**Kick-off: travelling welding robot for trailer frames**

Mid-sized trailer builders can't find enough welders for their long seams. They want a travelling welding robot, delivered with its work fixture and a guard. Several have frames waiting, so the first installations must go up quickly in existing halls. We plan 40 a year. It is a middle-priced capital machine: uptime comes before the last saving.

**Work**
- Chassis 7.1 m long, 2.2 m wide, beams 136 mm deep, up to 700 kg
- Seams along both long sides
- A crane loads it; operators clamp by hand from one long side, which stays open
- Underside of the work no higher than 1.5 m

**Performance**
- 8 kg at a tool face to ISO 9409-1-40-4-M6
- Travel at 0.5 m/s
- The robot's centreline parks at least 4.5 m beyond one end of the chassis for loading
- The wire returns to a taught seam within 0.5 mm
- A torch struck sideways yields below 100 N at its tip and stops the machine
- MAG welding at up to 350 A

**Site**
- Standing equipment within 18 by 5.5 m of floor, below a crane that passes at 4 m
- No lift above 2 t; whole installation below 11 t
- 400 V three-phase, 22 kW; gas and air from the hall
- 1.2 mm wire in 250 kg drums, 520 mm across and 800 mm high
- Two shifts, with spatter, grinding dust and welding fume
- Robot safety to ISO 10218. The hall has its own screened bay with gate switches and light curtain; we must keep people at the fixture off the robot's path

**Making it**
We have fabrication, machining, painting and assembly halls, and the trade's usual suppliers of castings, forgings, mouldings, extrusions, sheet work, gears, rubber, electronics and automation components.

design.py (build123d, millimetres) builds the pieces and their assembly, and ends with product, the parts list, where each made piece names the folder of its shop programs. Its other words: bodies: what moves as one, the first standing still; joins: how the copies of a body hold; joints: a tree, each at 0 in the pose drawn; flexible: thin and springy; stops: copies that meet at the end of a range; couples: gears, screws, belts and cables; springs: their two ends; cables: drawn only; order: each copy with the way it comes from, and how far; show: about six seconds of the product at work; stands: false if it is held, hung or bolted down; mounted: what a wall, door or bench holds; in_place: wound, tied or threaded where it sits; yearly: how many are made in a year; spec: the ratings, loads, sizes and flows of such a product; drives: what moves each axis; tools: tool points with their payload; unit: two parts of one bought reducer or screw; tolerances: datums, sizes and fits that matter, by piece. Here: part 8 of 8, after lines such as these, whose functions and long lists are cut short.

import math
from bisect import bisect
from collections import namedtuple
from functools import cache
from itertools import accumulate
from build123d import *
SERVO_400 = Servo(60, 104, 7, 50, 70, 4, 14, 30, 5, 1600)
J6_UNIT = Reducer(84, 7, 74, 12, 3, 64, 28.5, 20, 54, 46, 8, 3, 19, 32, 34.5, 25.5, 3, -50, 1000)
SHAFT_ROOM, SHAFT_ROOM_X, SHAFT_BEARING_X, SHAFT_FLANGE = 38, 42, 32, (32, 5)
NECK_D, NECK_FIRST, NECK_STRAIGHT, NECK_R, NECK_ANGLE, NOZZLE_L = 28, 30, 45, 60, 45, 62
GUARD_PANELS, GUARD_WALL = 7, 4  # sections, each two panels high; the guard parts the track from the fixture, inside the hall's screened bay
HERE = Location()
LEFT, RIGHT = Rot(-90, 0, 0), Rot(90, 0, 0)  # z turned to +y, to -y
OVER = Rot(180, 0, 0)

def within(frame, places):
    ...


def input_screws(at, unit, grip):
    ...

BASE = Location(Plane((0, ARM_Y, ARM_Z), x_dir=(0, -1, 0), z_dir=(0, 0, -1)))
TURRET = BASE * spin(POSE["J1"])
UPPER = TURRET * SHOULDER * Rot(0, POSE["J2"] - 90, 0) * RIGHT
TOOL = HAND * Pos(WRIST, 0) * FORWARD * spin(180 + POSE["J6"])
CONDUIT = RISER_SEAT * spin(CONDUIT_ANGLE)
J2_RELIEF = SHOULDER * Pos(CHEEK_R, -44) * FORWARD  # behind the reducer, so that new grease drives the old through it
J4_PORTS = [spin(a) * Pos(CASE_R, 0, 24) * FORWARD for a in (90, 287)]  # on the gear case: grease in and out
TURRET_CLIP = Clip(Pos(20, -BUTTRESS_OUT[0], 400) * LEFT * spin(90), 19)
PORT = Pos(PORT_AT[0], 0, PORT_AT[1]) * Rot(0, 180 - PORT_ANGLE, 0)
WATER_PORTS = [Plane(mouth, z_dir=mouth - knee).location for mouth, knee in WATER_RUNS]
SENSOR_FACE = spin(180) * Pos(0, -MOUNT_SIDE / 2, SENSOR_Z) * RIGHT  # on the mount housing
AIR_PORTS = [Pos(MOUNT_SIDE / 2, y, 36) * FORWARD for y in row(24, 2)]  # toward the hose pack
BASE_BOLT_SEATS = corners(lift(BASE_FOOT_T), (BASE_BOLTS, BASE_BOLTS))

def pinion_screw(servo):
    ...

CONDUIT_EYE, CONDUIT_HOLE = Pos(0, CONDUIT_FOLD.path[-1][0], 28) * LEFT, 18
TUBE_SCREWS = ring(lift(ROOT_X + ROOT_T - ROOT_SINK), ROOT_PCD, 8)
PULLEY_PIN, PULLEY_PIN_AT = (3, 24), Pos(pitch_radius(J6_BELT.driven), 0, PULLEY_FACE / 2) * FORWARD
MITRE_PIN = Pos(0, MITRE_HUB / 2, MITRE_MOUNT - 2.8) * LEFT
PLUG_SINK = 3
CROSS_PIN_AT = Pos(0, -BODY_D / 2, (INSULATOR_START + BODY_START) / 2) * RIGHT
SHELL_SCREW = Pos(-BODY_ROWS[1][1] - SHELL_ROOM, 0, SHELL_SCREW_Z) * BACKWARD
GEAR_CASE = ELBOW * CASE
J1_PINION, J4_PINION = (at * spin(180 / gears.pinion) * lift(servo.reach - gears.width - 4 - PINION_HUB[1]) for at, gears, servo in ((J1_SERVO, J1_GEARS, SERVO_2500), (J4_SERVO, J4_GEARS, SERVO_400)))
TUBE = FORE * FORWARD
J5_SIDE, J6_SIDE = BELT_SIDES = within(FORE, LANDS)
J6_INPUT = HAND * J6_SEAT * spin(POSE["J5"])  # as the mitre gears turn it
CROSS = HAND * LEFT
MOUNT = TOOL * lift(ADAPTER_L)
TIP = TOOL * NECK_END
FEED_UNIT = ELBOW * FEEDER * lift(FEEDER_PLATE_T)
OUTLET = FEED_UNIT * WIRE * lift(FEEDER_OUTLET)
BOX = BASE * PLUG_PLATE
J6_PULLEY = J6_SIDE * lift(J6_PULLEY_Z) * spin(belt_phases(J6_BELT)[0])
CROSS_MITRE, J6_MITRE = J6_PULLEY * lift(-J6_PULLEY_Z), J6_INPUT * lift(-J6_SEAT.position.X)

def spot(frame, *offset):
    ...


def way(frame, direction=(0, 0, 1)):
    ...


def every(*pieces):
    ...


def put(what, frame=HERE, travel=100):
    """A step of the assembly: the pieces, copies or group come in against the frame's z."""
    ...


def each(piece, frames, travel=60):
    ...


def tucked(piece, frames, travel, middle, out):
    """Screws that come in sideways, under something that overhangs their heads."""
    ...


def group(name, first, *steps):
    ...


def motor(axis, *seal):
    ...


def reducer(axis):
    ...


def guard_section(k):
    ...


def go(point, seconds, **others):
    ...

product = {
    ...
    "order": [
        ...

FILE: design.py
        group("J4 motor", motor("J4", "J4 motor seal"), put("J4 pinion", GEAR_CASE), put("J4 pinion screw", J4_PINION * pinion_screw(SERVO_400))),
        group("gear case", "Gear case", put("J4 lip seal", GEAR_CASE), put("@J4 motor", GEAR_CASE * OVER), put("J4 motor screw", GEAR_CASE * OVER, 130),
              put("J4 grease nipple", GEAR_CASE * J4_PORTS[0]), put("J4 relief plug", GEAR_CASE * J4_PORTS[1])),
        group("forearm hub", "Forearm hub", put("J4 cable tube", TUBE, 300)),
        group("cross shaft", "Cross shaft", put(every("Cross front bearing inner ring", "Cross front bearing outer ring"), CROSS * OVER), put("Cross mitre gear", CROSS * OVER), put("Cross gear pin", CROSS_MITRE * MITRE_PIN),
              put(every("Cross rear bearing inner ring", "Cross rear bearing outer ring"), CROSS)),
        group("trunnion", "Wrist trunnion", put(every("Fork bearing inner ring", "Fork bearing outer ring"), J5_SIDE), put("@cross shaft", J5_SIDE), put("J6 pulley", J6_SIDE),
              put("Pulley pin", J6_PULLEY * PULLEY_PIN_AT), put(every("J6 grease nipple", "J6 relief plug"), J6_SIDE)),
        *[group(f"{axis} motor", [carrier], put(motor(axis), side * OVER), put(f"{axis} motor screw", side * OVER, 130), put(f"{axis} motor pulley", side))
          for axis, carrier, side in zip(("J5", "J6"), every("Motor plate"), BELT_SIDES)],
        group("J6 shaft", "J6 shaft", put(every("J6 bearing inner ring", "J6 bearing outer ring"), TOOL * OVER), put("J6 mitre gear", TOOL * OVER), put("J6 gear pin", J6_MITRE * MITRE_PIN)),
        group("J6 gearing", reducer("J6"), put("@J6 shaft", TOOL * OVER), *tucked("J6 shaft screw", input_screws(J6_INPUT, J6_UNIT, SHAFT_FLANGE[1]), 15, J6_INPUT, 40)),
        group("wrist", "Wrist body", put("@J6 gearing", TOOL, 150), put("J6 case screw", TOOL), put("Tool flange", TOOL), put("J6 output screw", TOOL), put("J6 lip seal", TOOL), put("Flange pin", TOOL)),
        group("arm", "Base", put("J1 stop buffer", BASE), put("@turret", BASE), put("J1 output screw", BASE * OVER, 200), put("J1 cable tube", BASE * OVER, 300), put("Cable tube screw", BASE * OVER, 200),
              {"put": every("Base cable clip"), "path": [[0, 0, -5], [0, 200, 0]]}, {"put": every("Base clip screw"), "path": [[0, 0, -40], [0, 200, 0]]},
              put("Turret cable clip", TURRET * TURRET_CLIP.at), put("Turret clip screw", TURRET * TURRET_CLIP.at),
              put("@connector plate", BOX), put("Connector plate screw", BOX), put("@J1 motor", BASE, 400), put("J1 motor screw", BASE, 350),
              put("@hose bar", BASE), put("Hose arm screw", BASE), put(every("J1 grease nipple", "J1 relief plug"), BASE, 350),
              put(reducer("J2"), UPPER, 150), put("J2 case screw", UPPER), put("J2 relief plug", TURRET * J2_RELIEF), put(motor("J2", "J2 lip seal"), UPPER * OVER, 250), put("J2 motor screw", UPPER * OVER, 250),
              put("@upper arm", UPPER), put(every("Hub dowel")[:2], UPPER), put("J2 load ring", UPPER), put("J2 output screw", UPPER, 120), put("Arm bumper", UPPER * OVER),
              put("Conduit bracket", TURRET * CONDUIT), put("Conduit screw", TURRET * CONDUIT), put("Grommet", TURRET * CONDUIT * CONDUIT_EYE),
              put("@elbow", UPPER * OVER), put(every("Hub dowel")[2:], UPPER), put("J3 load ring", UPPER), put("J3 output screw", UPPER),
              put("Grease nipple", UPPER), put("Shoulder cover", UPPER), put("@elbow cover", UPPER), put("Hub cover screw", UPPER),
              put("@gear case", TUBE, 150), put("Gear case screw", TUBE, 120), put("@J4 gearing", TUBE), put("J4 case screw", TUBE),
              put("Rear cover", TUBE * OVER), put("Rear cover screw", TUBE * OVER), put("Rear grommet", TUBE * OVER),
              put("@forearm hub", TUBE, 120), put("J4 output screw", TUBE), put("Forearm", TUBE), *tucked("Tube screw", within(TUBE, TUBE_SCREWS), 30, TUBE, 60),
              put("@wrist", TOOL, 150), put(reducer("J5"), J5_SIDE), put("J5 case screw", J5_SIDE), put("J5 output screw", J6_SIDE), put("@trunnion", J6_SIDE), put("Trunnion screw", J6_SIDE),
              put("J5 pulley", J5_SIDE), put("J5 pulley screw", J5_SIDE),
              put("@J5 motor", J5_SIDE, 150), put(every("Motor plate screw")[:4], J5_SIDE), put("@J6 motor", J6_SIDE, 150), put(every("Motor plate screw")[4:], J6_SIDE),  # each is plugged in outside its window; its slack lies in the forearm
              {"put": ["J5 belt-1"], "in_place": "wound"}, {"put": ["J6 belt-1"], "in_place": "wound"},  # each belt is laid over its pulleys before its motor plate is drawn tight
              *each("Cover gasket", BELT_SIDES), *each("Side cover", BELT_SIDES), put(every("Side cover screw")[:6], J5_SIDE), put(every("Side cover screw")[6:], J6_SIDE)),
        put("Base dowel", BASE), put("@arm", BASE, 200), *tucked("Base bolt", within(BASE, BASE_BOLT_SEATS), 70, BASE, 300),
        group("feeder", "Feeder plate", put(every("Feeder drive", "Feeder motor", "Feeder encoder", "Feeder rolls", "Wire straightener"), FEED_UNIT), put("Roll block screw", FEED_UNIT),
              put(every("Feeder washer")[4:], UPPER), put("Feeder screw", UPPER), put("Feeder cuff", OUTLET)),
        put("@feeder", FEED_UNIT, 150), put(every("Feeder washer")[:4], FEED_UNIT), put("Feeder plate screw", FEED_UNIT),
        put("Torch adapter", TOOL), put("Adapter screw", TOOL), put("Band clamp", TOOL),
        group("end plug", "End plug", put("Plug seal", TOOL, 30)), group("piston", "Piston", put("Piston seal", TOOL, 30), put("Piston magnet", TOOL * OVER)),
        group("torch body", "Torch body", put("Torch insulator", TOOL * OVER), put("Insulator screw", TOOL * OVER), put(every("Neck seal", "Water seal", "Neck pin"), TOOL),
              *each("Water nipple", within(TOOL, WATER_PORTS), 20), put("Torch shell", TOOL, 120), put("Shell screw", TOOL * SHELL_SCREW)),
        group("breakaway mount", "Mount housing", put(every("Stem pin", "Seat ball"), TOOL * OVER, 120), put("Torch stem", TOOL * OVER, 180), put("@torch body", TOOL), put("Insulator pin", TOOL * CROSS_PIN_AT),
              put("@piston", TOOL * OVER, 120),
              put("Piston spring", TOOL * OVER), put("@end plug", TOOL * OVER), put("Collision sensor", MOUNT * SENSOR_FACE), put("Sensor cover", MOUNT * SENSOR_FACE), put("Sensor cover screw", MOUNT * SENSOR_FACE),
              put(every("Swan neck", "Neck jacket", "Neck nut"), TOOL), put("Gas diffuser", TIP), put("Contact tip", TIP), put("Nozzle insulator", TIP), put("Gas nozzle", TIP)),
        {"put": ["@breakaway mount"], "path": [[(PLUG_SINK + 0.5) * v for v in way(TOOL)], [400 * v for v in way(TOOL, (3, -1, 0))], [0, 0, 300], [3000, 0, 0]]},
        put("Mount screw", TOOL, 150), *each("Air fitting", within(MOUNT, AIR_PORTS)), put("Hose cuff", TOOL * PORT),
        *[step for k in reversed(range(GUARD_PANELS)) for step in guard_section(k)],
        put("Guard nut", HERE, 40), put("Strap bolt", RIGHT, 40), put("Guard strap", LEFT, 40), put("Strap nut", LEFT, 40),
    ],
    "show": [
        {"move": {"track": -600}, "seconds": 1.5, "steady": True},
        go("lifted", 0.5), {"move": {"track": -6200}, "seconds": 2}, go("welding", 0.5),
        {"move": {"track": -5600}, "seconds": 1.2, "steady": True},
        go("lifted", 0.5), go("swung out", 1.4, track=-2800), go("before the cleaner", 1.2, track=400), go("in the slot", 0.3), go("over the reamer", 0.2),
        go("on the reamer", 0.6, reamer=720), go("over the reamer", 0.3, reamer=1080), go("in the slot", 0.2), go("before the cleaner", 0.3),
        go("swung out", 0.6, track=0), go("lifted", 1.2), go("welding", 0.5),
    ],
    "tolerances": {"together": [["Joint flange", "Joint flange"], ["Column foot", "Deck"]]},  # aligned and bolted first, then reamed through both for their pins
    "stands": False,
    "mounted": every("Levelling plate", "Pedestal plate", "Guard foot", "Track anchor", "Pedestal anchor", "Guard anchor"),  # the anchors go 170 (M20) and 110 (M12) into the floor, and the plates are shimmed level
    "spec": {"grams": 10100000, "volts": 400, "watts": 22000,  # the mass is an estimate: track, carriage with its load, column, arm, fixture and guard
             "flows": [{"of": "shielding gas", "bar": 0.5, "in": spot(TOOL * PORT, 0, 0, 55), "out": spot(TIP, 5.5, 0, NOZZLE_L - 4), "bore": 1.5},
                       {"of": "water", "bar": 3, "in": spot(TOOL * WATER_PORTS[0], 0, 0, 12), "out": spot(TOOL * WATER_PORTS[1], 0, 0, 12), "bore": 2.5}]},
}
